Small machine shops and assembly lines need a six-axis industrial arm for loading parts, turning them over and packing them. It works beside people's benches and reaches into narrow machines, so it must be slim. No motor or encoder cable may hang along the moving arm, where it would snag.

The arm stands on the floor plates already used in the cells. A separate cabinet holds the controller and amplifiers. When power fails, the arm must hold its pose with the load. If control fails, mechanical stops must catch the base, shoulder and elbow axes from full speed without breaking the main structure. Small sacrificial parts may be replaced afterwards.

| Item | Target or limit |
|---|---|
| Payload | 6 kg, centre of mass up to 80 mm ahead of the tool face and 60 mm off its axis |
| Reach, first axis to wrist centre | 700 mm |
| Repeatability | ±0.05 mm |
| Speed | first three axes 250°/s, last three 340°/s, or more |
| Travel, at least | base ±150°, shoulder 200°, elbow 240°, wrist tilt ±100°, tool rotation ±300° |
| Mass | 60 kg at most |
| Width across shoulder and arm | 270 mm at most |
| Fixed base | at most 220 mm wide, and 240 mm behind the first axis without plugs |
| Floor plate | four M10 on a 165 mm square; two 8 mm dowels at (82.5, −60) and (−82.5, 60) from the first axis |
| Cabinet supply | 200 V servo outputs, 2,150 W in all; 24 V and 5 V for auxiliaries |
| Surroundings | 5 to 40 °C, dust and splashes (IP54) |
| Volume | 300 a year |

## Design

**What the load asks of each axis**

The load's centre is up to √(170² + 60²) = 180 mm from the wrist centre. With the arm stretched level, it lies 345 + 338 + 180 = 863 mm from the shoulder axis, J2. That is 6 × 9.81 × 0.863 = 51 N m. I estimate the links beyond J2 at 21.5 kg, centred 0.31 m out, which adds 65 N m. J2 must hold 116 N m.

The elbow, J3, holds about 45 N m. J4 and J5 see the load at most 180 mm off axis, about 11 N m with the wrist's own weight. J6 sees 60 mm, 3.5 N m. J1 is vertical and only accelerates.

**Gears that don't lose the position**

At the tool face, 773 mm from J2, ±0.05 mm is 13 seconds of arc. A planetary gearhead with one minute of backlash would let the tool move 0.22 mm when the load reverses. Strain wave units avoid this, and they bring their own crossed roller bearings.

| Axis | Needed, N m | Rated / peak, N m | Motor | Ratio |
|---|---|---|---|---|
| J1 | acceleration only | 118 / 304 | 750 W | 80 |
| J2 | 116 | 137 / 333 | 750 W | 101 |
| J3 | 45 | 63 / 137 | 400 W | 81 |
| J4 | 11 | 17 / 43 | 100 W | 80 |
| J5 | 11 | 17 / 43 | 100 W | 81 |
| J6 | 3.5 | 5.4 / 16 | 50 W | 50 |

At J2, J3 and J5 the gear's housing turns with the link, which adds one to the ratio. A 750 W motor gives 2.4 N m at 3,000 rpm. At J2, with 70% efficiency, that is 2.4 × 101 × 0.7 = 170 N m, so the gear sets the rating. Twelve M5 screws on a 72 mm circle carry J2's output: 12 × 8.5 kN × 0.15 × 0.036 m = 550 N m by friction, against a peak of 333.

**Keeping the motors off the axes**

A motor in line with J2 is the simplest drive. Outside the far cheek it would reach 71 + 126 = 197 mm from the middle, and the shoulder would be 316 mm wide. The limit is 270. So the J2 motor lies crosswise under the arm's hub, 149 mm below the joint, and a one-to-one toothed belt climbs the far side. The shoulder stays at 238 mm.

J3, J4 and J5 follow the same idea, with motors in the arm's waist, under the elbow and inside the forearm. J1's motor stands 80 mm behind its axis. In line with the gear, its shaft would fill the bore that the cables need. J6 has no cable to pass, so its motor drives directly.

**Two cheeks, with only one side locating**

J2, J3 and J5 are held between two cheeks. On the far side, a turned steel hub centres the gear's output in its cheek and carries the input shaft's bearings. On the near side, a hollow steel journal runs in a ball bearing. If both sides located, any casting or boring error would strain the gear's bearing. The journal therefore floats by 0.5 mm on diameter in its cheek and is clamped last.

The upper arm's near fork cheek is a separate casting. With it off, the mill reaches the inside of the far cheek. It sits on two steps 10 mm apart, held by four M8 screws and two dowels. Both steps must bear, so one cutter finishes them in one set-up, to ±0.015 mm.

**Castings for the links**

Milled from solid, the upper arm would start as a block of about 510 × 175 × 155 mm, or 37 kg. Die casting needs tools that 300 arms a year don't justify. I choose sand-cast A356 for the fifteen housings and covers. This asks for walls of mostly 3.5 to 6 mm, draft, cores for the hollows and about 2 mm of stock on the machined faces.

The compact wrist head and forearm neck are nearly all fits, so they are milled from 6061. Hubs, shafts and journals are turned from 42CrMo4. Brackets and flat motor plates are laser-cut steel. The coil trays and harness guides are printed in PA12, because their odd shapes need no tool that way.

**Getting the wires across five joints**

The harness rises through J1 in an acetal tube of 29 mm bore, with 440 mm of free length to twist in. J2 and J3 have no such length along their axes: the arm's hub is 116 mm wide, and the gear fills much of it. There the bundle lies as a clock spring in an oval tray under the near cover. It winds on a 34 mm drum that turns with the link, then goes in through the journal. Belts on the far side and wires on the near side never meet at these joints. Only the second brakes that J2 and J3 still need will bring leads to the belts' side, where they must be tied clear. At J4 and J5 the wires twist again. None cross J6.

**Catching a runaway**

At J2 and J3 a 22 mm steel pin runs in an arc groove with a nylon block at each end. I estimate 90 J in J2 at full speed, stopped in 4° at a peak of 22 kN. The pin then bends with 22,000 × 7.75 / 1,045 = 163 MPa, which C45 stands. At J1 a lug on the shoulder meets a soft steel post that bends. J5 has a small sleeved pin. J4 and J6 turn through more than a full circle, so a fixed pin can't limit them and the controller does.

**The tool face**

I would like an ISO 9409-1 pattern. The flange is held by six sunk M3 screws on a 23 mm circle, whose counterbores begin 8.5 mm from the centre. The standard's 20 mm recess would cut 1.5 mm into them. The face therefore has its own pattern: an 8 H7 bore, five M4 threads and a 4 H7 pin hole on a 38 mm circle. Grippers need an adapter plate.

**Building and servicing it**

Assembly runs upward. The J1 gear and belt go into the empty base, then its motor, the turntable and the shoulder. The upper arm is lowered between the cheeks. The elbow is fitted from the near side and closed in by the fork cheek; forearm and wrist follow. Harnesses go in before the covers. J3's motor goes in late, because it is plugged in at its window. Motor plates slide in slots to tension the belts; J1 uses jack screws and shims.

The J1 and J4 belts encircle the harness, so a new one is threaded over its unplugged end. The elbow hatch, with an opening of 56 × 102 mm, lets a hand in for J4's; J1's is reached behind the rear cover.

**Check against the brief**

- Payload: met as a static load, on rated torque. J2 is closest, at 116 of 137 N m, or 124 if the links come out an eighth heavier.
- Reach: met. 18 + 345 + 338 = 701 mm. The forearm neck's length is set by this: 4 mm shorter, it would put the wrist centre at 697 mm and miss by 3 mm.
- Repeatability: to be tested.
- Speed: the drives are set for 285°/s or more on the main axes and 380°/s or more on the wrist. This needs motors good for 5,300 rpm; to be tested.
- Travel: met. Base ±170°, shoulder 235°, elbow 276°, tilt ±120°, tool ±350°. The controller must keep the wrist off the base within these.
- Mass: estimates run from 45 to 51 kg, under 60; to be weighed.
- Width: met, 238 mm as drawn. J3's input shaft ends only 9 mm under its cover, so the second brakes named below need deeper far covers, within the 32 mm that the limit leaves.
- No loose cables on the arm: met, the harness runs inside from the sockets on the base.
- Fixed base: met, 196 mm wide and 215 mm back over the motor socket.
- Floor plate: met, with four 11 mm holes for M10 on a 165 mm square and two 8 mm reamed holes at (82.5, −60) and (−82.5, 60).
- Supply: met, 2,150 W of 200 V motors, with 24 V brakes and 5 V encoders.
- 5 to 40 °C and IP54: lip seals, gaskets and sealant are provided; to be tested.
- Holding without power: missed as long as J2 and J3 have only one brake each. Every motor has a brake, and J2's must hold 116 / 101 = 1.15 N m, which is to be tested. The brakes of J1 to J5 act through belts, so a broken J2 or J3 belt lets the arm drop. Neither joint may go into production without a second power-off brake, on the gear's side of the belt, that also trips when the belt breaks. Its size, its mounting outside the pulley, the sensor that trips it and the way of its leads have to be worked out; those of J3 must also cross J2. How far the arm falls before it is caught is to be tested. A broken J4 or J5 belt may let the load swing down about the wrist. Whether the gear's own friction holds those 11 N m, or these joints need such a brake too, has to be worked out before release.
- Stops: to be tested. After a full-speed hit at J2 or J3, the block and near bearing are renewed, and at the forward ends the covers or the fork's crotch may be marked. J5's pin is sized for drive torque only. The 90 J at J2 covers just the links and the load. The spinning rotor and gear input add their energy through the gear, so the block's force and the gear's torque must be recalculated with them before the test, and the stops of J1 and J3 likewise.
- Volume: the processes suit 300 a year; not costed.

The cable coils worry me most. Their life is untested, they settle differently with small changes in cut length, and the bundle as laid is pinched by about 0.8 mm at J3's tray, so that tray or the bundle's path must be changed to give it room. There is also no air or signal line for the tool; the buyer has yet to be asked whether the grippers need one inside the arm. The model doesn't yet have the second brakes at J2 and J3 or their deeper far covers.

design.py (build123d, millimetres) builds the pieces and their assembly, and ends with product, the parts list, where each made piece names the folder of its shop programs. Its other words: bodies: what moves as one, the first standing still; joins: how the copies of a body hold; joints: a tree, each at 0 in the pose drawn; stops: copies that meet at the end of a range; couples: gears, screws, belts and cables; order: each copy with the way it comes from, and how far; show: about six seconds of the product at work; stands: false if it is held, hung or bolted down; mounted: what a wall, door or bench holds; yearly: how many are made in a year; spec: the ratings, loads, sizes and flows of such a product; drives: what moves each axis; tools: tool points with their payload; unit: two parts of one bought reducer or screw; harnesses: wires and cables with their ends, holds and runs, cut to length; tolerances: datums, sizes and fits that matter, by piece. Part 1 of 5:

FILE: design.py
"""Six-axis industrial arm, 6 kg at 700 mm: cast links, AC servo motors, toothed belts and strain wave reducers."""
import math
from functools import cache
from typing import NamedTuple

from build123d import *


X, Y, Z = range(3)
NEAR, FAR = -1, 1  # the harness runs on the near side, the belts on the far side


class Seat(NamedTuple):
    """A flat face square to an axis. Places on it are (y, z), (x, z) or (x, y); out is the way that it looks."""
    axis: int
    at: float
    out: int = 1

    def point(self, u, v, high=0):
        w = self.at + self.out * high
        return Vector([(w, u, v), (u, w, v), (u, v, w)][self.axis])

    @property
    def normal(self):
        return self.point(0, 0, 1) - self.point(0, 0)

    def up(self, high):
        return Seat(self.axis, self.at + self.out * high, self.out)

    def back(self, thick=0):
        return Seat(self.axis, self.at - self.out * thick, -self.out)

    def place(self, spot, toward=0):
        return Plane(self.point(*spot), self.point(*polar(spot, 1, toward)) - self.point(*spot), self.normal).location


class Bolts(NamedTuple):
    """A set of ISO 4762 cap screws: their heads bear on seat, and their thread starts grip below it."""
    size: int
    length: int
    seat: Seat
    spots: list
    grip: float


class Reducer(NamedTuple):
    """A hollow strain wave unit; heights count from the seat of its flange."""
    size: int
    flange: float
    thick: float
    circle: float
    screw: int
    body: float
    depth: float
    face: float
    tail: float
    bore: float
    shaft: float
    output: float
    output_circle: float
    input: float
    input_circle: float
    input_screw: int
    grams: tuple

    @property
    def recess(self):
        return self.shaft + 5


class Motor(NamedTuple):
    """An AC servo motor; its sockets are on the rear face, or on one side so far behind the flange."""
    watts: int
    frame: float
    length: float
    pilot: float
    circle: float
    screw: int
    flange: float
    shaft: float
    reach: float
    grams: int
    side_sockets: float = 0


class Belt(NamedTuple):
    """A round-tooth belt over two like pulleys."""
    pitch: int
    wide: float
    length: int
    teeth: int

    @property
    def span(self):
        return (self.length - self.teeth * self.pitch) / 2

    @property
    def radius(self):
        return self.teeth * self.pitch / (2 * math.pi)

    @property
    def pulley(self):
        return self.wide + 4


class Stop(NamedTuple):
    """A pin in a joint's near cheek, at radius and angle from the axis. It runs in an arc groove of the link, which has room for a buffer of that length in each end."""
    radius: float
    angle: float
    pin: float
    wide: float
    deep: float
    buffer: float


class Coil(NamedTuple):
    """The harness's way across a joint: the angles of the guide's window and tie, the height of its drum, how far the coil is wound as drawn,
    its free length, and the half axes and the middle of its oval tray."""
    window: float
    tie: float
    end: float
    wound: int
    length: float
    tray: tuple
    middle: tuple

    @property
    def hand(self):
        return 1 if self.wound > 0 else -1


def polar(centre, r, angle, rv=None):
    return centre[0] + r * math.cos(math.radians(angle)), centre[1] + (rv or r) * math.sin(math.radians(angle))


def ring(centre, d, count, start=0):
    return [polar(centre, d / 2, start + 360 * k / count) for k in range(count)]


def arc(centre, r, first, last, step, rv=None):
    return [polar(centre, r, a, rv) for a in range(first, last + 1, step)]


def oblong(u0, u1, v0, v1):
    return [(u0, v0), (u1, v0), (u1, v1), (u0, v1)]


def about(centre, du, dv):
    return oblong(centre[0] - du, centre[0] + du, centre[1] - dv, centre[1] + dv)


# ---- Axes
SEAM, SHOULDER_RISE, SHOULDER_OFFSET = 300, 230, 18
UPPER_ARM, ELBOW_OFFSET, FOREARM, HAND = 345, 33, 336, 90
J1 = ORIGIN = (0, 0)
J2 = (SHOULDER_OFFSET, SEAM + SHOULDER_RISE)
J3 = (J2[0], J2[1] + UPPER_ARM)
LEVEL = J3[1] + ELBOW_OFFSET
J4 = J6 = (0, LEVEL)
J5 = (J3[0] + FOREARM, LEVEL)
TOOL_X = J5[0] + HAND
RANGES = {"J1": [-170, 170], "J2": [-100, 135], "J3": [-210, 66], "J4": [-185, 185], "J5": [-120, 120], "J6": [-350, 350]}

# ---- Shop sizes
WALL, COVER_WALL, STOCK, DRAFT = 5, 4, 2, 0.025
GAP, PLAY, TIGHT, LEAD_IN = 1, 0.04, 0.01, 0.5  # between links; off a spigot; on a shaft in its bearing (m5); chamfer of a seat
PRESS, FLOAT, BEVEL = 0.03, 0.5, 1  # on a pressed pin; round a journal in its cheek; lead-in of a milled spigot or socket
GASKET, SQUEEZED = 0.5, 0.4
EDGE_BREAK = 0.4  # the mill takes it off the square outside edges of the large castings; they are drawn sharp
NOTCH_WIDE, NOTCH_DEEP, NOTCH_LONG = 6, 3, 4  # zero notches, on the rear, far and upper sides
PITCH = {3: 0.5, 4: 0.7, 5: 0.8, 6: 1, 8: 1.25, 10: 1.5}
TAP_DRILL = {3: 2.5, 4: 3.3, 5: 4.2, 6: 5, 8: 6.8, 10: 8.5}
CLEARANCE = {3: 3.4, 4: 4.5, 5: 5.5, 6: 6.6, 8: 9, 10: 11}
COUNTERBORE = {3: 6, 4: 8, 5: 10, 6: 12, 8: 16}
HEAD = {3: 5.5, 4: 7, 5: 8.5, 6: 10, 8: 13}
HEXAGON = {3: 2.5, 4: 3, 5: 4, 6: 5, 8: 6}
WASHERS, TOOTHED_WASHER = {3: (3.2, 7, 0.5), 4: (4.3, 9, 0.8), 5: (5.3, 10, 1)}, (5.3, 10, 0.6)  # bore, outside, thickness, each captive on its screw
RING_LUG = 0.8  # a ring terminal's thickness

# ---- Bought drive parts
# The reducers have the catalogue's flanges, bolt circles and bores
SIZE_32 = Reducer(32, 147, 11, 132, 5, 115, 32.5, 25, 39.5, 36, 44, 97, 72, 54, 45, 4, (3060, 900, 400))
SIZE_25 = Reducer(25, 115, 9, 102, 4, 90, 27.5, 21, 33.5, 29, 35, 76, 57, 42, 35.5, 3, (1428, 420, 200))
SIZE_17 = Reducer(17, 84, 7, 74, 3, 64, 28.5, 20, 35.5, 19, 24, 54, 40, 32, 25.5, 3, (680, 200, 120))
RECESS_DEEP, SPIGOT_HIGH, SPIGOT_WALL = 2, 1.8, 1.75  # the centring recess in a hollow unit's output, and the ring that enters it
# The motors have the catalogue's flanges, pilots and lengths with brake; they are ordered with their shafts cut to these lengths
SERVO_750 = Motor(750, 80, 126, 70, 90, 5, 8, 19, 27, 2900)
SERVO_400 = Motor(400, 60, 114, 50, 70, 4, 6, 14, 20, 1500, 102)
SERVO_J4 = Motor(100, 40, 102, 30, 46, 3, 5, 8, 22, 640)
SERVO_J5 = Motor(100, 40, 102, 30, 46, 3, 5, 8, 20, 640, 62)
SERVO_50 = Motor(50, 40, 88, 30, 46, 3, 5, 8, 19, 480, 46)
PILOT_HIGH, ENCODER_CAP, SOCKET_OFFSET = 2.5, 20, {80: 20, 60: 9, 40: 4.5}
BELTS = {"J1": Belt(5, 15, 360, 40), "J2": Belt(5, 15, 450, 30), "J3": Belt(5, 9, 540, 24), "J4": Belt(3, 6, 324, 40), "J5": Belt(3, 6, 270, 24)}
TOOTH = {5: (0.57, 1.17, 2.1, 3.05), 3: (0.38, 0.8, 1.2, 1.8)}  # HTD: land and back from the pitch line, tooth depth and width
PULLEY_RIM, PULLEY_HUB, PULLEY_RECESS, PULLEY_COLLAR = 1.3, 7, 5, 2  # the input pulley of J1 is centred by a recess, that of J4 by a collar
KEYS = {19: 6, 15: 5, 14: 5}  # DIN 6885 keys by shaft; smaller shafts have a flat
KEY_LENGTH, KEY_PROUD, FLAT = 16, 2, 0.5
HUB_FLOOR = 2  # of a wave generator's blind hub, which an end screw draws on to its shaft
BEARINGS = {"6810": (50, 65, 7), "6902": (15, 28, 7), "6805": (25, 37, 7), "698": (8, 19, 6)}
HOUSING_FITS = {"6810": 0.03, "6902": -0.02, "6805": 0.025, "698": 0.005}  # how tight each outer ring sits; only one ring of a bearing is pressed
SEAL_WIDE, NEAR_BOSS = 8, 18  # DIN 3760 seal 50 x 65 x 8, and the boss that takes it with its bearing
J1_SEAL = (150, 180, 15)  # DIN 3760
J2_SLANT, J3_SLANT = math.degrees(math.acos(SHOULDER_OFFSET / BELTS["J2"].span)), 87  # from motor to joint
M1 = (-BELTS["J1"].span, 0)
M2 = polar(J2, -BELTS["J2"].span, J2_SLANT)
M3 = polar(J3, -BELTS["J3"].span, J3_SLANT)
M4 = (0, LEVEL - BELTS["J4"].span)
M5 = (J5[0] - BELTS["J5"].span, LEVEL)
TAKE_UP = 3  # travel of a motor plate in its slots

# ---- End stops, met within a degree of each end of the range
# At J2 and J3 a steel pin meets a nylon block, which bears the drive's peak torque at 20 MPa and is upset from 18 kN on.
# At full speed with 6 kg, J2 (90 J) stops in 4 degrees at 22 kN and J3 (32 J) in 2 degrees at 19 kN; block and near bearing are then renewed.
# At 22 kN the pin bends with 165 MPa, its seat bears 83 MPa, the groove's end 92 MPa, and a screw of its flange 6 kN.
PIN_BUFFER = dict(long=25, wide=20, high=12, seat=18, sunk=3)
STOPS = {"J2": Stop(68, 270, 22, 23, 13, PIN_BUFFER["long"]), "J3": Stop(56, 270, 22, 23, 13, PIN_BUFFER["long"]), "J5": Stop(35, 180, 12, 11, 4, 0)}
PIN_FLANGE = dict(long=60, wide=24, thick=11, screws=44, grip=5)
STOP_COLLAR, STOP_PLAY, STRETCH = 1.5, 0.5, 0.3
WRIST_STEM, WRIST_SLEEVE = 6, STOPS["J5"].wide - 2 * STOP_PLAY  # the light wrist has a polyurethane sleeve on its pin

# ---- Harness guides of J2 and J3; heights count outward from the near cheek's outer face
# Each drum ends 2 short of its cover, so that no turn slips off
COILS = {"J2": Coil(75, 115, 40, 440, 330, (51, 58), (0, -6)), "J3": Coil(185, 70, 36, -445, 347, (44, 57), (2, -7))}
TRAY_WALL, TRAY_LOWER, TRAY_FOOT, TRAY_GRIP, TRAY_GATE = 1.5, 4, 9.5, 2.5, (40, 13)
GUIDE_TUBE, GUIDE_WALL, GUIDE_SKIRT, GUIDE_CLEAR, GUIDE_WINDOW = 34, 2, 1.5, 1.5, 32
GUIDE_MOUTH, GUIDE_MOUTH_DEEP = (24, 154), 14  # its edges, in degrees from the tie
GUIDE_LUGS, GUIDE_LUG, GUIDE_LUG_R = (60, 180, 280), 10, 27.3  # unevenly spaced from the window, so that it goes in one way only
ROPE, TIE_SLOT, COIL_FLOOR, CLIP_SPACER = 9, (5, 2.5), 11, (4.3, 10, 10)  # the first is the room for one turn of a coil
PRINT_PLAY = 0.2

# ---- Base
FOOT, FOOT_THICK, FOOT_HOLES, RELIEF_WIDE, RELIEF_HIGH = 190, 25, 165, 70, 5
COLUMN = [(93, 29), (91.5, 58), (89.5, 105), (89, 153), (90, 199), (93, 242), (98, 288)]  # radius, z
COLUMN_R, BASE_WALL, DECK = 98, 6, 12
J1_NOTCH = (0, COLUMN_R - NOTCH_DEEP)
REAR = dict(side=80, corner=52, low=23, high=257, below=3, above=8)  # section of the rear housing
REAR_FACE, REAR_END, REAR_BROW = Seat(X, -140, -1), Seat(X, -183, -1), (250, 213)
REAR_NOTCHES = [about((s * y, z), half, high) for y, z, half, high in ((80, 150, 13, 16), (63, 46, 14, 12)) for s in (-1, 1)]  # round the rear cover's screws
FLOOR_HOLE, FLOOR_PLATE, FLOOR_SEAT = 148, 170, Seat(Z, 8, -1)
J1_SEAT = Seat(Z, 255)
J1_FACE = J1_SEAT.up(SIZE_32.face)
TABLE_D, TABLE_DISH, TABLE_WEB, TABLE_RIM, TABLE_TOP = 184, 134, 9, 10, 312
SEAL_SEAT, FOOT_DOWELS, FOOT_DOWEL = Seat(Z, SEAM - J1_SEAL[2] - LEAD_IN), [(s * FOOT_HOLES / 2, -s * 60) for s in (1, -1)], (8, 12)
EARTH_SEAT, EARTHS = Seat(X, -122, -1), [(-31, 43), (31, 43)]  # left bare of paint
BRACKET_LUGS, SHIM, BRACKET_THICK, BRACKET_BEND, BRACKET_LOW, BRACKET_EARS = Seat(X, -124, -1), 4, 5, 6, 72, (58, 149, 183)
BRACKET_FACE = BRACKET_LUGS.up(SHIM + BRACKET_THICK)
JACKS, JACK = [(s * 51, 166) for s in (-1, 1)], (5, 12)  # set screws that push the bracket off its lugs
STOP, STOP_SEAT, STOP_D, STOP_STEM, STOP_SUNK, STOP_ROOT, STOP_HIGH, BUFFER_D = (-114, 0), Seat(Z, 267), 22, 14, 30, 5, 63, 25
BASE_TIE = (-110, 0, 35)  # takes the pull of the sockets' service loops
BOARD, BOARD_SIZE, BOARD_HOLES, STANDOFF = (0, 127), (80, 42, 1.6), (35, 16), 6
HOLDER, HOLDER_BACK, HOLDER_WALL, HOLDER_LIP, HOLDER_JAW, HOLDER_MOUTH = (0, 88), 3, 1.5, 9, 16, 13
CELLS, CELL_D, CELL_LENGTH = ring(HOLDER, 48, 2, 180), 14.5, 25  # half-AA lithium cells ER14250 (IEC 60086)
HATCH, HATCH_SIZE, HATCH_OPENING, MOTOR_SOCKET, DATA_SOCKET = (0, 113), (48, 84), (34, 72), (0, 63), (0, 168)
MOTOR_SOCKET_CUT, MOTOR_SOCKET_HOLES, DATA_SOCKET_CUT = (32.5, 17.5), (41.5, 16), 20  # heavy-duty housing 10 B: 65 x 35, holes 83 x 32; M23
SHEET, HATCH_THICK = 3, 4
HATCH_FACE = REAR_END.up(HATCH_THICK)

# ---- Shoulder
CHEEK_IN, CHEEK_OUT, CHEEK_RIM, HUB_R, LEDGE, STEP = 59, 71, 111, 87, 332, 390
SHOULDER_ROOT = [(112, 343), (98, 353), (74, 372), (63, 388), (60, 403), (63, 422), (72, 445), (88, 474), *arc(J2, HUB_R, -15, 195, 30),
                 (-57, 474), (-52, 445), (-52, 422), (-56, 403), (-64, 387), (-76, 372), (-98, 353), (-112, 343)]
SHOULDER_RIM = [(110, 341), (96, 351), (72, 370), (61, 387), (58, 403), (60, 422), (66, 445), (76, 474), *arc((20, J2[1]), 68, -15, 195, 30, 76),
                (-41, 474), (-38, 445), (-43, 422), (-52, 403), (-62, 386), (-74, 370), (-96, 351), (-110, 341)]
SHOULDER_CROWN = [(290, 0, 98, 98), (335, 0, 98, 98), (360, 0, 98, 100), (390, 2, 101, 103), (420, 7, 112, 108), (460, 13, 140, 114),
                  (500, 18, 175, 118), (530, 20, 190, 119), (570, 20, 195, 117), (630, 20, 195, 107)]  # z, middle, half length, half width
SHOULDER_SCREWS = [(5, 596, 105), (52, 589, 105), (79, 544, 105), (73, 484, 103), (51, 424, 92), (46, 342, 84), (-46, 342, 84), (-38, 432, 96), (-41, 491, 103), (-34, 564, 105)]  # x, z, seat
SHOULDER_NOTCHES = [100, 55, 10, -20, 0, -90, -90, 180, 190, 155]  # the way in which each screw's recess runs out of the near cover
SCREW_NOTCH, NOTCH_WALL, TRAY_RELIEF = 15, 3, 2  # that recess's width; the wall behind it, and how far it is set outward beside the coil tray
LUG = [(92, 8, 309, 345), (121, 5, 311, 326)]  # x, half width, bottom, top
LUG_BLEND, SKIRT_EDGE = 3, 2
OVAL, OVAL_SIZE, OVAL_FACE, OVAL_HOLES = (0, 391), (25, 15), 110, 27
TUNNEL, TUNNEL_R, J2_MOTOR_SEAT = 42, 11, Seat(Y, 63)
RECESS_PLATE, RECESS_THICK, RECESS_END, RECESS_BEND = 60, 1.5, 62, 19
J2_SEAT = Seat(Y, CHEEK_IN - SIZE_32.face)
JOURNAL_FLANGE, JOURNAL_THICK, JOURNAL_CIRCLE, JOURNAL_HOLE, JOURNAL_BORE, LINER = 84, 4, 75, 66, 43, 1.5
HUB_WEB, HUB_FLANGE, HUB_BOSS = 5, 2, 36  # the cheek under an output hub's flange, that flange, and the boss round its bearing
CHEEK_WEB = CHEEK_OUT - CHEEK_IN

# ---- Upper arm
ARM_SIDE, FORK_IN, FORK_OUT, FORK_RIM, FORK_R = CHEEK_IN - GAP, 53, 91, 95, 77
ARM_ROOT = [*arc(J2, HUB_R - 1, 150, 390, 30), (80, 597), (67, 626), (61, 660), (60, 700), (61, 740), (68, 780), (81, 822), *arc(J3, FORK_R, -10, 190, 25),
            (-50, 820), (-41, 780), (-34, 740), (-33, 700), (-35, 660), (-37, 628), (-44, 598)]
ARM_RIM = [*arc(J2, HUB_R - 3, 150, 390, 30), (78, 596), (65, 626), (57, 660), (53, 700), (55, 740), (64, 780), (76, 822), *arc((22, J3[1]), 62, -10, 190, 25, 71),
           (-40, 820), (-32, 780), (-22, 740), (-22, 700), (-30, 660), (-35, 628), (-42, 597)]
ARM_FLARE = [(430, 62, 1), (640, 62, 1), (665, 64, 8), (690, 73, 14), (707, 80, 16), (723, 86, 18), (745, 93.5, 12), (775, 94, 6), (820, 94, 1), (965, 94, 1)]  # z, half width, fall at 110 from the middle
CROTCH = [(0, 703), (26, 708), (43, 722), (50, 745), (53, 770), (54, 795)]  # y, z
ARM_LINE = [(11, 461), (11, 472), (11, 495), (11, 525), (11, 556), (14, 590), (17, 618), (22, 645), (29, 678), (38, 703), (43, 715)]  # y, z of the line down the front
ARM_CREASE = [(0, 570), (-1, 591), (-3, 619), (-14, 650), (-33, 688), (-44, 716), (-47, 724)]  # y, z of the finer line beside it
LINE_R, LINE_DEEP, CREASE_DEEP = 2, 0.7, 0.3
HUB_LINE = arc(J2, 91, 40, 140, 50)  # the edge of the hub's face, above the shoulder's cheeks
SWEEP = [(64.5, 156), (67.5, 162), (71.5, 174), (77.5, 198), (78.5, 222), (78.5, 290)]  # radius, x of the room that the rolling forearm takes
LAP = [(665, 54), (715, 64), (752, FORK_IN)]  # steps of the fork cheek's joint (from z, half width); their seam shows on the arm's front
CHEEK_SCREWS_X, CHEEK_DOWELS, DOWEL = (-23, 52), [(-8, 670), (31, 670)], (4, 12)
LAP_BAND, DOWEL_ZONE = 0.015, 0.015  # plus or minus on the height between the two steps; the zone of each dowel hole
TEARDROP = [*arc((22, J3[1]), 62, 0, 180, 30, 71), (-41, 845), (-38, 812), (-28, 778), (-12, 751), (12, 743), (38, 757), (60, 786), (73, 818), (81, 848)]
TEARDROP_CROWN = [(735, 98, 30), (790, 105, 30), (865, 108, 24), (915, 106, 24), (955, 100, 24)]
TEARDROP_SCREWS = [(8, 936), (58, 923), (75, 862), (58, 805), (7, 751), (-32, 825), (-32, 886)]
J3_PLATE_SEAT, J3_MOTOR_SEAT, J3_PLATE_THICK, J3_PLATE_FOOT = Seat(Y, 53), Seat(Y, 67), 6, 8
J3_PLATE = [(-23, 635), (31, 635), (50, 644), (50, 656), (43, 662), (43, 712), (-23, 712)]
HOOD_END, HOOD_EAVES, HOOD_TOP, BELT_WAY_TOP = 722, 79, 94, 87.5  # the hood lets the J3 motor in; its seam shows at the arm's far edge
J3_PLUG_WAY = [(-9, 625), (21, 631), (21, 640), (-9, 640)]  # the motor passes its window with the plugs on
HOOD_FOOT = [(-33, 615), (28, 627), (57, 639), (59, 760), (-31, 760)]
HOOD_WAIST = [(-31, 622), (28, 628), (47, 636), (55, 760), (-29, 760)]
HOOD_CREST = [(-22, 632), (21, 637), (31, 648), (48, 760), (-22, 760)]
# Cast bars for cable ties, each on a post: one just inside the J3 motor's window, two just inside the elbow's hatch
WAIST_TIE, ELBOW_TIES, TIE_BAR = (47, 8, 642), [(-34, -17, 850), (-34, 12, 850)], (7, 26)
PLUG_BAR = (-31, 826)  # the wrist's power plugs lie between it and the hatch

# ---- Elbow
ELBOW_SIDE, ELBOW_R, ELBOW_EDGE, NOSE = FORK_IN - GAP, 77, 5, Seat(X, 134)
J3_NOTCH = polar(J3, ELBOW_R - 2 - NOTCH_DEEP, 180)  # sunk past the hub's round edge
NECK_SECTION = (49, 45, 44, 57)  # half width, corner y, corner z, half height
ELBOW_ROWS = [(-50, 30, 26, 14, 22), (-38, 41, 36, 30, 41), (-15, 47, 42, 41, 54), (20, 49, 45, 44, 58), (80, 49, 45, 44, 58), (NOSE.at + STOCK, *NECK_SECTION)]
BOX_SIDE, BOX_LOW, BOX_REAR, BOX_FRONT, BOX_FACE, BOX_OPENING = 42, 772, -52, 100, Seat(X, 89), (783, 849)
PANEL_FRONT, PANEL_BEVEL, PANEL_LEAN = 109, 7, 0.06
CAPS, CAP_D, CAP_HIGH, CAP_SEAT, CAP_HOLE = [(23, 0), (71, 0)], 33, 10, Seat(Z, 967), 14
ELBOW_HATCH, ELBOW_HATCH_SIZE, ELBOW_HATCH_OPENING, ELBOW_HATCH_SEAT = (0, 838), (39, 58), (28, 51), Seat(X, -54, -1)  # it lets a hand in
J3_SEAT = Seat(Y, FORK_IN - SIZE_25.face)
J4_FACE, J4_MOTOR_SEAT = NOSE.up(SIZE_17.face), Seat(X, 76)

# ---- Forearm and wrist
NECK_END, SPIGOT, SPIGOT_END, NECK_WEB = 160, (27, 49), 178, 12
FOREARM_ROWS = [(NECK_END - STOCK, *NECK_SECTION), (176, 56, 49, 47, 60), (197, 63, 54, 51, 62), (239, 68, 56, 53, 62), (284, 68, 56, 52, 57),
                (324, 68, 56, 49, 52), (364, 68, 55, 46, 48), (406, 54, 46, 44, 46)]
FOREARM_SIDE, FOREARM_COVER_X, WRIST_IN, WRIST_R, THROAT = 50, 197, 43, 47, 285
FORK_TIP, WRIST_WEB = (J5[0] - 2, LEVEL), FOREARM_SIDE - WRIST_IN
FOREARM_SCREWS = [*((x, LEVEL + s * h) for x, h in ((206, 46), (279, 47), (352, 41)) for s in (1, -1)), (FORK_TIP[0] + 40, LEVEL)]
TOP_PAD, TOP_PAD_FACE, TOP_PAD_HOLES = oblong(180, 236, -14, 14), Seat(Z, 975), [(190, 0), (218, 0)]
PAD_LIP_X, PAD_LIP = 226, 1  # the raised front edge of the top pad
SIDE_PAD, SIDE_PAD_SIZE, SIDE_PAD_FACE, SIDE_PAD_HOLES = (328, LEVEL), (7, 19), 71, 22
J5_MOTOR_SEAT, J5_SEAT = Seat(Y, 41), Seat(Y, 24)
FLAT_UNIT = dict(flange=90, thick=8, circle=84, output=69, output_circle=62, recess=38, input=30)  # flat strain wave unit, size 20: 24 N m rated, 51 peak
WRIST_JOURNAL = dict(flange=53, thick=2.5, circle=46, hole=38, bore=21)
WRIST_HUB, J5_SHAFT_END = dict(flange=51, thick=2, circle=45, rib=2), 29
HEAD_R, HEAD_HUB_R, HEAD_TAIL, HEAD_SIDE, MOTOR_POCKET = 47, 43.5, 12, WRIST_IN - GAP, (21.5, 24)
LID, LID_SIZE, LID_THICK, LID_SEAT = (345.5, -11.2), (32, 24.5), 1.5, Seat(Z, LEVEL + 36)  # over the plugs of the J6 motor
WINDOW, WINDOW_LEDGE, WIRE_SHAFT = (23.5, 21), Seat(Z, LEVEL + 21.5), oblong(346, 369, -32.2, -12)
PLATE_SIZE, PLATE_CORNER, PLATE_THICK, PLATE_FACE = (36, 40), 5, 8, Seat(X, 409)  # as wide as the reducer's flange needs
HEAD_FACE = PLATE_FACE.up(-PLATE_THICK)
CUP_UNIT = dict(flange=77, flats=71, thick=6, circle=68, pilot=38, body=58, high=24, ring=51, output=40, face=25, input=18)  # cup unit, size 14
CUP_SEAMS = (14, 18)  # between the rings of its body
TOOL_D, TOOL_RIM, TOOL_HUB, TOOL_BORE, TOOL_CIRCLE, TOOL_THREAD, TOOL_PIN = 46, 7.5, 44, 8, 38, 4, 4
TOOL_DEEP, TOOL_SUNK = 7, 3.2  # the tool's holes, blind so that no screw or pin reaches the reducer; the counterbores of the output's screws
FLANGE_DOWEL, SMALL_DOWEL = polar(ORIGIN, 11.5, 20), (3, 6)  # clocks the tool flange on the reducer
J6_FACE = PLATE_FACE.up(CUP_UNIT["face"])
TOOL_THICK = TOOL_X - J6_FACE.at
TUBE_FLANGE = 3
GREASE_PLUG = dict(hole=8, head=12, thick=1.2)
FINGER_SEAT, FINGER_WIDE, FINGER_FOOT, FINGER_THICK, FINGER_GAP = Seat(Y, PLATE_SIZE[0] - 2), 12, 4.5, 2.5, 0.5  # the zero finger of J6, on the far side
FINGER_PLAY = 0.08  # in its slot

# ---- Middle planes of the belts, and the seats of the motors
BELT_PLANES = {"J1": J1_SEAT.up(PULLEY_RECESS - SIZE_32.tail - BELTS["J1"].pulley / 2), "J2": Seat(Y, 80.5), "J3": Seat(Y, 80.5),
               "J4": NOSE.up(-SIZE_17.tail - BELTS["J4"].pulley / 2), "J5": Seat(Y, 56)}
J1_MOTOR_SEAT = Seat(Z, 193)
MOTORS = {"J1": (SERVO_750, J1_MOTOR_SEAT, M1, 0), "J2": (SERVO_750, J2_MOTOR_SEAT, M2, 90), "J3": (SERVO_400, J3_MOTOR_SEAT, M3, -90),
          "J4": (SERVO_J4, J4_MOTOR_SEAT, M4, 90), "J5": (SERVO_J5, J5_MOTOR_SEAT, M5, 180), "J6": (SERVO_50, HEAD_FACE, J6, 90)}
SLANTS = {"J1": 0, "J2": J2_SLANT, "J3": J3_SLANT, "J4": 90, "J5": 0, "J6": 90}
CENTRES = {"J1": J1, "J2": J2, "J3": J3, "J4": J4, "J5": J5, "J6": J6}

# ---- Nylon P-clips: bore, seat, where the bundle lies, the way to the screw
CLIP_BAND, CLIP_WIDE, CLIP_ARM = 1.2, 10, 8
CABLE_STAND, CABLE_STAND_TOP, CABLE_STAND_WIDE, CABLE_STAND_FOOT, CABLE_STAND_THICK = Seat(X, 6.2, -1), 66, (2, 26), 66, 5
STAND_SEAT, STAND_LUG = Seat(Z, 17, -1), oblong(42, 88, 2, 26)
SPACED_CLIPS = ("Shoulder clip", "Cheek clip")  # they stand on spacers, level with the coils
CLIPS = {"Base clip": (10, CABLE_STAND, (0, 56), 0), "Shoulder clip": (10, Seat(Y, -CHEEK_OUT - CLIP_SPACER[2], -1), (2, 436), 0),
         "Cheek clip": (8, Seat(Y, -FORK_IN - CHEEK_WEB - CLIP_SPACER[2], -1), (20, 780), 180), "Forearm clip": (6.4, Seat(Y, -FOREARM_SIDE, -1), (302, LEVEL), 180),
         "Wrist clip": (4, WINDOW_LEDGE, (338, -16.8), -90)}


def flange_bolts(unit, seat, centre, length):
    return Bolts(unit.screw, length, seat.up(unit.thick), ring(centre, unit.circle, 12), unit.thick)


def output_bolts(unit, seat, centre, length, grip):
    return Bolts(unit.screw, length, seat.up(unit.face + grip), ring(centre, unit.output_circle, 12), grip)


def input_bolts(unit, seat, joint, length, grip):
    return Bolts(unit.input_screw, length, seat.back(unit.tail + grip), ring(CENTRES[joint], unit.input_circle, 6, SLANTS[joint]), grip)


def motor_bolts(joint, length):
    motor, seat, spot, _ = MOTORS[joint]
    return Bolts(motor.screw, length, seat.back(motor.flange), ring(spot, motor.circle, 4, 45), motor.flange)


def plate_bolts(size, length, seat, spots, thick):
    """The screws in a motor plate's slots, each on a washer that bridges its slot."""
    grip = thick + WASHERS[size][2]
    return Bolts(size, length, seat.up(grip), spots, grip)


def shoulder_bolts(side):
    """The shoulder cover's screws, by the height of their seats in the crown."""
    return [Bolts(6, {105: 45, 103: 40, 96: 35, 92: 30, 84: 20}[high], Seat(Y, side * high, side), [(x, z) for x, z, h in SHOULDER_SCREWS if h == high], high - CHEEK_OUT)
            for high in sorted({h for _, _, h in SHOULDER_SCREWS})]


def clip_bolts(name, length):
    d, seat, spot, way = CLIPS[name]
    return Bolts(4, length, seat.up(2 * CLIP_BAND), [polar(spot, d / 2 + CLIP_ARM, way)], 2 * CLIP_BAND + CLIP_SPACER[2] * (name in SPACED_CLIPS))


def stop_spot(joint):
    return polar(CENTRES[joint], STOPS[joint].radius, STOPS[joint].angle)


def groove_ends(joint):
    """The angles of a stop groove's round ends."""
    stop = STOPS[joint]
    return [stop.angle + end + way * 2 * math.degrees(math.asin(stop.buffer / 2 / stop.radius)) for end, way in zip(RANGES[joint], (-1, 1))]


def buffer_bolts(joint, side):
    grip, floor = PIN_BUFFER["high"] - PIN_BUFFER["sunk"], Seat(Y, STOPS[joint].deep - side, -1)
    return Bolts(3, 14, floor.up(grip), [polar(CENTRES[joint], STOPS[joint].radius, a) for a in groove_ends(joint)], grip)


def tray_feet(centre):
    return ring(centre, JOURNAL_CIRCLE, 3, 30)


def pin_bolts(joint, face):
    return Bolts(6, 16, Seat(Y, -face - PIN_FLANGE["grip"], -1), ring(stop_spot(joint), PIN_FLANGE["screws"], 2), PIN_FLANGE["grip"])


# ---- Screwed joints
# Every screw goes in with medium threadlocker, which also seals the threads that pass through a wall; the earth screws have toothed washers in its place.
# The reducers' screws are class 12.9 with a zinc flake coat: the twelve M5 of an output, at 10 kN each and 8.5 once bedded, hold 550 N m by friction.
# Machined joints without a gasket, and the covers' butt edges, are closed with flange sealant; neither is drawn
SIDES = {NEAR: "near", FAR: "far"}
BOLTS = {
    "J1 flange": flange_bolts(SIZE_32, J1_SEAT, J1, 20), "J1 output": output_bolts(SIZE_32, J1_SEAT, J1, 16, TABLE_WEB), "J1 input": input_bolts(SIZE_32, J1_SEAT, "J1", 20, BELTS["J1"].pulley - PULLEY_RECESS),
    "J2 flange": flange_bolts(SIZE_32, J2_SEAT, J2, 20), "J2 output": output_bolts(SIZE_32, J2_SEAT, J2, 14, HUB_WEB + HUB_FLANGE), "J2 input": input_bolts(SIZE_32, J2_SEAT, "J2", 10, 5),
    "J3 flange": flange_bolts(SIZE_25, J3_SEAT, J3, 16), "J3 output": output_bolts(SIZE_25, J3_SEAT, J3, 12, HUB_WEB + HUB_FLANGE), "J3 input": input_bolts(SIZE_25, J3_SEAT, "J3", 8, 4),
    "J4 flange": flange_bolts(SIZE_17, NOSE, J4, 14), "J4 output": output_bolts(SIZE_17, NOSE, J4, 16, NECK_WEB), "J4 input": input_bolts(SIZE_17, NOSE, "J4", 14, BELTS["J4"].pulley),
    "J5 flange": Bolts(3, 14, J5_SEAT.up(FLAT_UNIT["thick"]), [polar(J5, FLAT_UNIT["circle"] / 2, s * a) for s in (1, -1) for a in (45, 75, 105, 135)], FLAT_UNIT["thick"]),
    "J5 output": Bolts(3, 8, Seat(Y, WRIST_IN + 3.5), ring(J5, FLAT_UNIT["output_circle"], 8, 22.5), 3.5),
    "J5 hub": Bolts(3, 6, Seat(Y, FOREARM_SIDE), ring(J5, WRIST_HUB["circle"], 3), WRIST_HUB["thick"]),
    "J5 input": Bolts(3, 8, Seat(Y, J5_SHAFT_END - HUB_FLOOR, -1), [J5], HUB_FLOOR), "J6 input": Bolts(3, 8, HEAD_FACE.up(SERVO_50.reach + HUB_FLOOR), [J6], HUB_FLOOR),
    "J6 flange": Bolts(4, 12, PLATE_FACE.up(CUP_UNIT["thick"]), ring(J6, CUP_UNIT["circle"], 8, 22.5), CUP_UNIT["thick"]),
    "J6 ring": Bolts(3, 8, PLATE_FACE.up(CUP_UNIT["high"]), [s for k, s in enumerate(ring(J6, CUP_UNIT["ring"], 16)) if k % 4], 0),  # the unit's own, which come fitted
    "tool flange": Bolts(3, 12, Seat(X, TOOL_X - TOOL_SUNK), ring(J6, 23, 6, 50), TOOL_THICK - TOOL_SUNK),
    "wrist plate": Bolts(3, 14, PLATE_FACE, about(J6, 32, 29) + about(J6, 25, 36), PLATE_THICK),
    "wrist lid": Bolts(3, 6, LID_SEAT.up(LID_THICK), about(LID, 27.5, 20), LID_THICK),
    **{f"{joint} motor": motor_bolts(joint, length) for joint, length in zip(MOTORS, (14, 14, 12, 8, 8, 10))},
    "J1 plate": Bolts(5, 20, BRACKET_FACE, [spot for jack in JACKS for spot in ring(jack, 20, 2, 90)], SHIM + BRACKET_THICK),
    "J2 plate": plate_bolts(5, 16, J2_MOTOR_SEAT, about((M2[0], M2[1] - 9), 48, 10), 6),
    "J3 plate": plate_bolts(4, 16, J3_PLATE_SEAT, [(-17, 704), (36, 704), (44, 651)], J3_PLATE_FOOT),
    "J4 plate": plate_bolts(3, 10, J4_MOTOR_SEAT, about(M4, 29, 11), 3),
    "J5 plate": plate_bolts(3, 10, J5_MOTOR_SEAT, about(M5, 11, 29), 3),
    "J1 tube": Bolts(3, 8, J1_FACE.up(TABLE_WEB + TUBE_FLANGE), ring(J1, 56, 3, 90), TUBE_FLANGE),
    "J4 tube": Bolts(3, 8, J4_FACE.up(NECK_WEB + TUBE_FLANGE), ring(J4, 26, 3), TUBE_FLANGE),
    "J2 journal": Bolts(4, 12, Seat(Y, -CHEEK_OUT - JOURNAL_THICK, -1), ring(J2, JOURNAL_CIRCLE, 6), JOURNAL_THICK),
    "J3 journal": Bolts(4, 12, Seat(Y, -FORK_IN - CHEEK_WEB - JOURNAL_THICK, -1), ring(J3, JOURNAL_CIRCLE, 6), JOURNAL_THICK),
    **{f"{joint} tray": Bolts(3, 6, Seat(Y, -face - JOURNAL_THICK - TRAY_GRIP, -1), tray_feet(CENTRES[joint]), TRAY_GRIP) for joint, face in zip(COILS, (CHEEK_OUT, FORK_IN + CHEEK_WEB))},
    "J5 journal": Bolts(3, 8, Seat(Y, -FOREARM_SIDE - WRIST_JOURNAL["thick"], -1), ring(J5, WRIST_JOURNAL["circle"], 3), WRIST_JOURNAL["thick"]),
    "J2 stop": pin_bolts("J2", CHEEK_OUT), "J3 stop": pin_bolts("J3", FORK_IN + CHEEK_WEB), "J2 buffers": buffer_bolts("J2", ARM_SIDE), "J3 buffers": buffer_bolts("J3", ELBOW_SIDE),
    "J6 finger": Bolts(3, 10, FINGER_SEAT.up(FINGER_FOOT), [(PLATE_FACE.at - PLATE_THICK / 2, LEVEL)], FINGER_FOOT),
    "shoulder": Bolts(6, 30, Seat(Z, LEDGE), about(J1, 17, 78) + about(J1, 32, 78), LEDGE - TABLE_TOP),
    "recess plate": Bolts(4, 8, Seat(Z, STEP + RECESS_THICK), about(J1, 56.5, 24), RECESS_THICK),
    "cheek low": Bolts(8, 25, Seat(Y, -64, -1), [(x, 677) for x in CHEEK_SCREWS_X], 64 - LAP[0][1]),
    "cheek high": Bolts(8, 30, Seat(Y, -79, -1), [(-21, 738), (52, 738)], 79 - LAP[1][1]),
    "hood": Bolts(4, 12, Seat(Y, ARM_SIDE + 5), [(-27, 631), (52, 680), (-25, 717)], 5),
    "box cover": Bolts(4, 12, Seat(Z, BOX_OPENING[0] - 4, -1), [(94, -34), (94, 34)], 4),
    "hatch": Bolts(4, 10, ELBOW_HATCH_SEAT.up(SQUEEZED + SHEET), about(ELBOW_HATCH, 33, 52) + ring(ELBOW_HATCH, 66, 2), SQUEEZED + SHEET),
    "cap": Bolts(3, 12, CAP_SEAT.up(6.5), [(x + dx, y) for x, y in CAPS for dx in (-11.5, 11.5)], 6.5),
    "rear cover": Bolts(5, 45, REAR_FACE.up(36), [(s * y, z) for y, z in ((73, 150), (55, 50)) for s in SIDES], 36),
    "rear brow": Bolts(5, 20, REAR_FACE.up(11), [(s * 56, 228) for s in SIDES], 11),
    "connector plate": Bolts(4, 10, HATCH_FACE, about(HATCH, 42, 78) + [(s * 42, HATCH[1]) for s in SIDES], HATCH_THICK + SQUEEZED),
    "motor socket": Bolts(4, 8, HATCH_FACE.up(4), about(MOTOR_SOCKET, *MOTOR_SOCKET_HOLES), 4),
    "data socket": Bolts(3, 6, HATCH_FACE.up(3), about(DATA_SOCKET, 12.5, 12.5), 3),
    "bottom plate": Bolts(4, 10, FLOOR_SEAT.up(SHEET), ring(J1, 160, 4, 45), SHEET),
    "cable stand": Bolts(4, 12, STAND_SEAT.up(CABLE_STAND_THICK), [(49, 14), (60, 14)], CABLE_STAND_THICK),
    "board": Bolts(3, 5, BRACKET_FACE.up(STANDOFF + BOARD_SIZE[2]), about(BOARD, *BOARD_HOLES), BOARD_SIZE[2]),
    "earth": Bolts(5, 10, EARTH_SEAT.up(RING_LUG + TOOTHED_WASHER[2]), EARTHS, RING_LUG + TOOTHED_WASHER[2]),
    "cell holder": Bolts(4, 8, BRACKET_FACE.up(HOLDER_BACK), ring(HOLDER, 20, 2), HOLDER_BACK),
    **{name: clip_bolts(name, length) for name, length in zip(CLIPS, (8, 20, 20, 8, 8))},
    **{f"{word} shoulder cover {k}": bolts for side, word in SIDES.items() for k, bolts in enumerate(shoulder_bolts(side))},
    **{f"{word} elbow cover": Bolts(5, 16, Seat(Y, side * (FORK_OUT + 7), side), TEARDROP_SCREWS, 7) for side, word in SIDES.items()},
    **{f"{word} forearm cover": Bolts(4, 10, Seat(Y, side * (FOREARM_SIDE + 4), side), FOREARM_SCREWS, 4) for side, word in SIDES.items()},
    **{f"{word} forearm root": Bolts(6, 30, Seat(Y, side * 44, side), [(169, LEVEL - 39), (169, LEVEL + 39)], 44 - SPIGOT[0]) for side, word in SIDES.items()},
}
TABLE_DOWEL = (0, 80)  # clocks the shoulder on the turntable


# ======== Outlines and cast bodies

def inset(points, by, closed=True):
    """The points of an anticlockwise outline, moved inward."""
    moved, count = [], len(points)
    for k, p in enumerate(points):
        sides = [(points[k - 1], p)] * (closed or k > 0) + [(p, points[(k + 1) % count])] * (closed or k < count - 1)
        normals = [Vector(a[1] - b[1], b[0] - a[0]).normalized() for a, b in sides]
        mean = (normals[0] + normals[-1]).normalized()
        step = mean * (by / mean.dot(normals[0]))
        moved.append((p[0] + step.X, p[1] + step.Y))
    return moved


def rounded(corners, r):
    face = Face(Wire.make_polygon(corners))
    return (face.fillet_2d(r, face.vertices()) if r else face).outer_wire()


def prism(seat, corners, r, high):
    return Solid.extrude(Face(rounded([seat.point(*c) for c in corners], r)), seat.normal * high)


def tapered(axis, corners, r, levels):
    """A drafted body: the rounded outline at each level along the axis, moved in as that level says."""
    return Solid.make_loft([rounded([Seat(axis, at).point(*c) for c in inset(corners, by)], r) for at, by in levels], ruled=True)


def parted(corners, r, half):
    """An outline in x and z, drafted both ways from the parting at y = 0."""
    return tapered(Y, corners, r, [(-half, 0), (0, -DRAFT * half), (half, 0)])


def drum(seat, spot, d, high, top=None):
    plane = Plane(seat.place(spot))
    return Solid.make_cone(d / 2, top / 2, high, plane) if top else Solid.make_cylinder(d / 2, high, plane)


def block(x=(-400, 600), y=(-300, 300), z=(-50, 1100)):
    x, y, z = sorted(x), sorted(y), sorted(z)
    return Solid.make_box(x[1] - x[0], y[1] - y[0], z[1] - z[0], Plane((x[0], y[0], z[0])))


def flowing(levels, floor=None):
    """A body across y through smooth outlines (y, points); with floor, each is open below and is closed down to that z."""
    first = levels[0][1] + levels[0][1][:floor is None]
    run = [sum(math.dist(a, b) for a, b in zip(first[:k], first[1:])) for k in range(len(first))]
    wires = []
    for y, points in levels:
        spots = [Vector(x, y, z) for x, z in points]
        if floor is None:
            loop, ends = Edge.make_spline(spots, periodic=True, parameters=run), [len(spots) * k // 4 for k in range(5)]
            spots.append(spots[0])
            edges = [Edge.make_spline(spots[a:b + 1], [loop.tangent_at(spots[a]), loop.tangent_at(spots[b])], parameters=run[a:b + 1], scale=False) for a, b in zip(ends, ends[1:])]
        else:
            way = [spots[-1], Vector(spots[-1].X, y, floor), Vector(spots[0].X, y, floor), spots[0]]
            edges = [Edge.make_spline(spots, parameters=run), *(Edge.make_line(a, b) for a, b in zip(way, way[1:]))]
        wires.append(Wire(edges))
    return Solid.make_loft(wires, ruled=True)


def link_profile(root, root_y, rim, rim_y, wall, floor=None):
    """A link's side view, carried across: drafted from the middle to root, then leaning in through rim."""
    past = [(b[0] + (b[0] - a[0]) / 4, b[1] + (b[1] - a[1]) / 4) for a, b in zip(root, rim)]
    half = [(root_y, inset(root, wall, floor is None)), (rim_y + (rim_y - root_y) / 4, inset(past, wall, floor is None))]
    return flowing([(-y, p) for y, p in half[::-1]] + [(0, inset(root, wall - DRAFT * root_y, floor is None))] + half, floor)

def eased(rows, count):
    """Rows at even steps, on curves that pass through the given rows and never overshoot them."""
    rates = [[(v - u) / (b[0] - a[0]) for u, v in zip(a, b)] for a, b in zip(rows, rows[1:])]
    slopes = [rates[0], *([2 * p * q / (p + q) if p * q > 0 else 0 for p, q in zip(a, b)] for a, b in zip(rates, rates[1:])), rates[-1]]
    out = []
    for i in range(count):
        s = rows[0][0] + i * (rows[-1][0] - rows[0][0]) / (count - 1)
        k = max(j for j in range(len(rows) - 1) if rows[j][0] <= s)
        h = rows[k + 1][0] - rows[k][0]
        t = (s - rows[k][0]) / h
        out.append([(1 + 2 * t) * (1 - t) ** 2 * a + t * (1 - t) ** 2 * h * p + t * t * (3 - 2 * t) * b + t * t * (t - 1) * h * q
                    for a, b, p, q in zip(rows[k], rows[k + 1], slopes[k], slopes[k + 1])])
    return out


def crowned(rows, wall, count, reach=110):
    """The room between two crowned sides, through rows (z, half width, fall at reach from the arm's middle)."""
    wires = []
    for z, half, fall in eased(rows, count):
        near, far = ([Vector(J2[0] + s * k * reach, s * (half - wall - fall * abs(k)), z) for k in (1, 0, -1)] for s in SIDES)
        wires.append(Wire([Edge.make_three_point_arc(*near), Edge.make_line(near[2], far[0]), Edge.make_three_point_arc(*far), Edge.make_line(far[2], near[0])]))
    return Solid.make_loft(wires)


def cushion(x, side, corner, low, high, below, above, wall=0, r=0):
    """A section across x of four bulging sides."""
    side, corner, low, high = side - wall, corner - 0.8 * wall, low + wall, high - wall
    way = [(corner, low), (side, (low + high) / 2), (corner, high), (0, high + above), (-corner, high), (-side, (low + high) / 2), (-corner, low), (0, low - below), (corner, low)]
    face = Face(Wire([Edge.make_three_point_arc(*((x, *p) for p in way[k:k + 3])) for k in (0, 2, 4, 6)]))
    return (face.fillet_2d(r, face.vertices()) if r else face).outer_wire()


def arm_section(x, side, corner, edge, crest, wall=0):
    return cushion(x, side, corner, LEVEL - edge, LEVEL + edge, crest - edge, crest - edge, wall)


def one(shape):
    """The body that a cut leaves."""
    return max(shape.solids(), key=lambda s: s.volume)


def webbed_boss(seat, spot, way, levels):
    """A round boss through levels (height, radius), with a web as wide as itself toward way."""
    wires = []
    for h, r in levels:
        p = [seat.point(*polar(c, r, way + turn), h) for c, turn in ((spot, 90), (spot, 180), (spot, 270), (polar(spot, 30, way), 270), (polar(spot, 30, way), 90))]
        wires.append(Wire([Edge.make_three_point_arc(*p[:3]), *(Edge.make_line(p[i], p[j]) for i, j in ((2, 3), (3, 4), (4, 0)))]))
    return Solid.make_loft(wires, ruled=True)


def wall_bosses(seat, spots, outline, d, high):
    """Drafted screw bosses that rise toward a cover's crown, each webbed to the nearest wall."""
    bosses = []
    for spot in spots:
        a, b = min(zip(outline, outline[1:] + outline[:1]), key=lambda e: math.dist(spot, e[0]) + math.dist(spot, e[1]) - math.dist(*e))
        way = math.degrees(math.atan2(a[0] - b[0], b[1] - a[1]))
        bosses.append(webbed_boss(seat, spot, way, ((-3, d / 2), (high, d / 2 + 1.5 * DRAFT * high))))
    return bosses


def tie_bar(tie, wall, along=Vector(0, 0, 1)):
    """A bar beside the harness, and the post that carries it from the wall."""
    d, length = TIE_BAR
    post = list(Vector(tie) + along * (length / 2 - 1))
    high = abs(post.pop(wall.axis) - wall.at) + d / 2 + 0.5
    return Solid.make_cylinder(d / 2, length, Plane(Vector(tie) - along * length / 2, z_dir=along)), drum(wall, post, d + 3, high)


def oval_pad(seat, spot, size, deep):
    return Solid.make_loft([Wire([Edge.make_ellipse(size[0] + by, size[1] + by, Plane(seat.up(h).place(spot)))]) for h, by in ((-deep, 0.05 * deep), (0, 0))], ruled=True)


# ======== Machined features. Each is cut from the part being built, and noted for the machinist.

class Feature(NamedTuple):
    kind: str
    name: str
    seat: Seat
    sizes: dict
    cutters: tuple = ()


FEATURES = []


def machined(kind, name, seat, cutters, **sizes):
    FEATURES.append(Feature(kind, name, seat, sizes, tuple(cutters)))
    add(cutters, mode=Mode.SUBTRACT, clean=False)


def spun(profile):
    return Solid.revolve(Face(Wire.make_polygon([(r, 0, z) for r, z in profile])), 360, Axis.Z)


def faced(name, seat, corners, high=STOCK + 1):
    """An open flat: all that stands above the seat within the corners is taken off."""
    machined("face", name, seat, [prism(seat, corners, 0, high)], corners=corners, high=high)


def pocket(name, seat, corners, r, high, rim=None, fit=False):
    """A flat with walls round it; rim: only so much along the walls is metal, the rest is cored; a fit's floor takes a finish pass."""
    machined("pocket", name, seat, [prism(seat, corners, r, high)], corners=corners, r=r, high=high, rim=rim, fit=fit)


def bored(name, seat, spot, d, deep, cored=0, fit=False, above=0):
    """A round seat; a fit is finished to IT7 and has a lead-in."""
    mouth = [(d / 2, -LEAD_IN), (d / 2 + LEAD_IN, 0)] if fit else [(d / 2, above)]
    machined("bore", name, seat, [spun([(0, -deep), (d / 2, -deep), *mouth, (0, above)]).moved(seat.place(spot))], spot=spot, d=d, deep=deep, cored=cored, fit=fit, above=above)


def drilled(name, seat, spots, d, deep):
    hole = spun([(0, -deep - 0.18 * d), (d / 2, -deep), (d / 2, 0), (0, 0)])
    machined("drill", name, seat, [hole.moved(seat.place(s)) for s in spots], spots=spots, d=d, deep=deep)


def reamed(name, seat, spots, d, deep):
    core = d - 0.2
    hole = spun([(0, -deep - 1 - 0.18 * core), (core / 2, -deep - 1), (core / 2, -deep), (d / 2, -deep), (d / 2, 0), (0, 0)])
    machined("ream", name, seat, [hole.moved(seat.place(s)) for s in spots], spots=spots, d=d, deep=deep, core=core, core_deep=deep + 1)


def threaded(name, seat, spots, size, deep):
    core, core_deep = TAP_DRILL[size], deep + 2 * PITCH[size]
    hole = spun([(0, -core_deep - 0.18 * core), (core / 2, -core_deep), (core / 2, -deep), (size / 2, -deep), (size / 2, 0), (0, 0)])
    machined("tap", name, seat, [hole.moved(seat.place(s)) for s in spots], spots=spots, d=size, deep=deep, core=core, core_deep=core_deep)


def tapped_for(name, through=0, from_below=False):
    """The threads of a set of screws: blind, or through a wall so thick."""
    b = BOLTS[name]
    threaded(f"{name} screws", b.seat.back(b.grip + through) if from_below else b.seat.up(-b.grip), b.spots, b.size, max(b.length - b.grip, through) + 2 * PITCH[b.size])


def cleared_for(name, sunk=0, from_below=False):
    """The clearance holes of a set of screws; sunk: how far their counterbores reach above the seat."""
    b = BOLTS[name]
    if sunk:
        machined("counterbore", f"{name} screws", b.seat, [drum(b.seat, s, COUNTERBORE[b.size], sunk) for s in b.spots], spots=b.spots, d=COUNTERBORE[b.size], high=sunk)
    drilled(f"{name} screws", b.seat.back(b.grip) if from_below else b.seat, b.spots, CLEARANCE[b.size], b.grip + 0.5)


def arc_outline(seat, spot, radius, wide, first, last):
    """A round-ended band that is curved about spot, from the angle first to the angle last."""
    angles, ends = (first, (first + last) / 2, last), ((first, -90), (last, 90))
    inner, outer = ([seat.point(*polar(spot, radius + s * wide / 2, a)) for a in angles] for s in (-1, 1))
    tips = [seat.point(*polar(polar(spot, radius, a), wide / 2, a + turn)) for a, turn in ends]
    arcs = (outer, (outer[2], tips[1], inner[2]), inner[::-1], (inner[0], tips[0], outer[0]))
    return Wire([Edge.make_three_point_arc(*points) for points in arcs])


def arc_slot(seat, spot, radius, wide, first, last, high):
    return Solid.extrude(Face(arc_outline(seat, spot, radius, wide, first, last)), seat.normal * high)


def cast_groove(joint, seat):
    """A stop's groove as cast, with draft and stock, so that its rib is hardly thicker than the walls that feed it."""
    stop = STOPS[joint]
    return Solid.make_loft([arc_outline(seat.up(STOCK - stop.deep + high), CENTRES[joint], stop.radius, stop.wide - 2 * (STOCK + 2 * DRAFT * (stop.deep - high)), *groove_ends(joint))
                            for high in (0, stop.deep + 1)], ruled=True)


def stop_groove(joint, seat):
    """The way of a stop's pin over the joint's range, and the room of its buffers."""
    stop, (first, last) = STOPS[joint], groove_ends(joint)
    sizes = dict(spot=CENTRES[joint], radius=stop.radius, wide=stop.wide, first=first, last=last)
    machined("groove", "groove of the stop", seat, [arc_slot(seat, **sizes, high=-stop.deep)], **sizes, deep=stop.deep)
    if stop.buffer:
        tapped_for(f"{joint} buffers", WALL)


def guide_notches(joint, seat):
    """In the near bearing's shoulder; the bearing shuts the harness guide's lugs into them."""
    floor, spots = seat.up(-SEAL_WIDE - BEARINGS["6810"][2] - GUIDE_WALL), [polar(CENTRES[joint], GUIDE_LUG_R, COILS[joint].window + a) for a in GUIDE_LUGS]
    machined("counterbore", "lugs of the harness guide", floor, [drum(floor, s, GUIDE_LUG, GUIDE_WALL + 1) for s in spots], spots=spots, d=GUIDE_LUG, high=GUIDE_WALL + 1)


def ring_groove(name, seat, spot, inside, outside, deep):
    cutter = spun(oblong(inside / 2, outside / 2, -deep, 0)).moved(seat.place(spot))
    machined("groove", name, seat, [cutter], spot=spot, radius=(inside + outside) / 4, wide=(outside - inside) / 2, first=0, last=360, deep=deep)


def bevelled(name, seat, corners, r, side):
    """The lead-in round a socket's mouth (side 1) or a spigot's end (side -1)."""
    cone = Solid.make_loft([rounded([seat.point(*c, high) for c in inset(corners, -by)], r + by) for high, by in ((-BEVEL, 0), (0, side * BEVEL))], ruled=True)
    machined("bevel", name, seat, [cone if side > 0 else one(prism(seat, inset(corners, -1), r, -BEVEL) - cone)], corners=corners, r=r, side=side)


def notch(name, seat, spot, way, wide, high, reach):
    """A round-ended recess about spot, which runs out toward way."""
    corners = [polar(polar(spot, along, way), wide / 2, way + turn) for along, turn in ((-wide / 2, -90), (reach, -90), (reach, 90), (-wide / 2, 90))]
    pocket(name, seat, corners, wide / 2 - 0.1, high)


def zero_notch(seat, floor, way, long=NOTCH_LONG):
    """One of a pair across a joint's seam: a gauge blade enters both when the axis is at zero."""
    notch("zero notch", seat.up(-long), polar(floor, NOTCH_WIDE / 2, way), way, NOTCH_WIDE, long, NOTCH_WIDE)


def bearing_seat(name, seat, spot, wall, before=0, cored=0):
    """A bearing's bore, ending on a shoulder that touches the outer ring only."""
    _, outside, wide = BEARINGS[name]
    bored("way through", seat, spot, outside - 4, wall + 1, cored)
    bored(f"seat of bearing {name}", seat, spot, outside - HOUSING_FITS[name], wide + before, outside - 4, fit=True)


def turned(profile):
    with BuildPart() as part:
        with BuildSketch(Plane.XZ):
            Polygon(*profile, align=None)
        revolve(axis=Axis.Z)
    return part.part


def steps(rows, bores=()):
    """The half section of a turned piece from its outside and inside steps (diameter, from z, to z), with each outer corner chamfered."""
    outside = [(d / 2, z) for d, z0, z1 in rows for z in (z0, z1)]
    inside = [(d / 2, z) for d, z0, z1 in bores for z in (z0, z1)] or [(0, rows[0][1]), (0, rows[-1][2])]
    corners, profile = outside + inside[::-1], []
    for k, p in enumerate(corners):
        before, after = Vector(corners[k - 1]) - Vector(p), Vector(corners[(k + 1) % len(corners)]) - Vector(p)
        edge = min(LEAD_IN, 0.4 * before.length, 0.4 * after.length)
        profile += [tuple(Vector(p) + v.normalized() * edge)[:2] for v in (before, after)] if p[0] and after.normalized().cross(before.normalized()).Z > 0.5 else [p]
    return profile


# ======== Base

def column(wall, foot):
    """The waisted column, turned about z; foot: how it goes on below its curve."""
    curve = [(r - wall, 0, z) for r, z in COLUMN]
    top = SEAM + STOCK + wall
    way = [curve[-1], (COLUMN_R - wall, 0, top), (0, 0, top), (0, 0, foot[0][1]), *((r, 0, z) for r, z in foot), curve[0]]
    return Solid.revolve(Face(Wire([Edge.make_spline([Vector(p) for p in curve]), *(Edge.make_line(a, b) for a, b in zip(way, way[1:]))])), 360, Axis.Z)


@cache
def base_blank():
    half, lean = FOOT / 2, 0.02 * FOOT / 2
    plan = Face(Wire.make_polygon([(x, y, -STOCK) for x, y in ((-half + 1, -half), (half - 1, -half), (half + 1, 0), (half - 1, half), (-half + 1, half), (-half - 1, 0))]))
    plan = plan.fillet_2d(6, [v for v in plan.vertices() if abs(v.Y) > 1])
    foot = Solid.extrude(plan, (0, 0, 40)) & prism(Seat(X, -100), [(-100, -9), (100, -9), (100, FOOT_THICK - 0.5), (0, FOOT_THICK - 0.4 + lean), (-100, FOOT_THICK - 0.5)], 0, 200)
    rear = Solid.extrude(Face(cushion(REAR_FACE.at - STOCK, **REAR, r=10)), (130, 0, 0))
    return one(column(0, [(94.5, 10), (94.5, 26.8)]).fuse(one(foot), rear, tapered(Z, oblong(STOP[0] - 17, 16 - COLUMN_R, -20, 20), 9, [(250, -2), (STOP_SEAT.at + STOCK, 0)])))


@cache
def base_room():
    deck = J1_SEAT.up(-DECK)
    rear = Solid.extrude(Face(cushion(REAR_FACE.at + 11, **REAR, wall=BASE_WALL, r=8)), (110, 0, 0))
    mouth = Solid.extrude(Face(cushion(REAR_FACE.at - 8, **{**REAR, "high": 244, "above": 3, "corner": 54}, wall=13, r=10)), (25, 0, 0))
    room = column(BASE_WALL, [(FLOOR_HOLE / 2, -8), (FLOOR_HOLE / 2, 20), (84, 22)]).fuse(rear, mouth)
    rim = spun([(COLUMN_R - 5, 270), (COLUMN_R, 270), (COLUMN_R, SEAM + 10), (J1_SEAL[1] / 2 - STOCK, SEAM + 10), (J1_SEAL[1] / 2 - STOCK, SEAL_SEAT.at - 4)])
    earths = [prism(EARTH_SEAT.up(STOCK), oblong(y - 7, y + 7, 15, z + 5.5), 5, -16) for y, z in EARTHS]
    room = room.cut(drum(deck, J1, 190, DECK + STOCK), rim, *earths, drum(STOP_SEAT.up(-STOP_SUNK - WALL), STOP, 40, 45), prism(STAND_SEAT.up(STOCK), STAND_LUG, 3, -13),
                    *tie_bar(BASE_TIE, Seat(Z, REAR["low"]), Vector(1, 0, 0)), *(block((BRACKET_LUGS.at - STOCK, -108), (s * 44, s * 90), (148, 184)) for s in SIDES))
    return one(drum(deck.up(-1), J1, SIZE_32.body - 2 * STOCK, 20).fuse(*room.solids()))
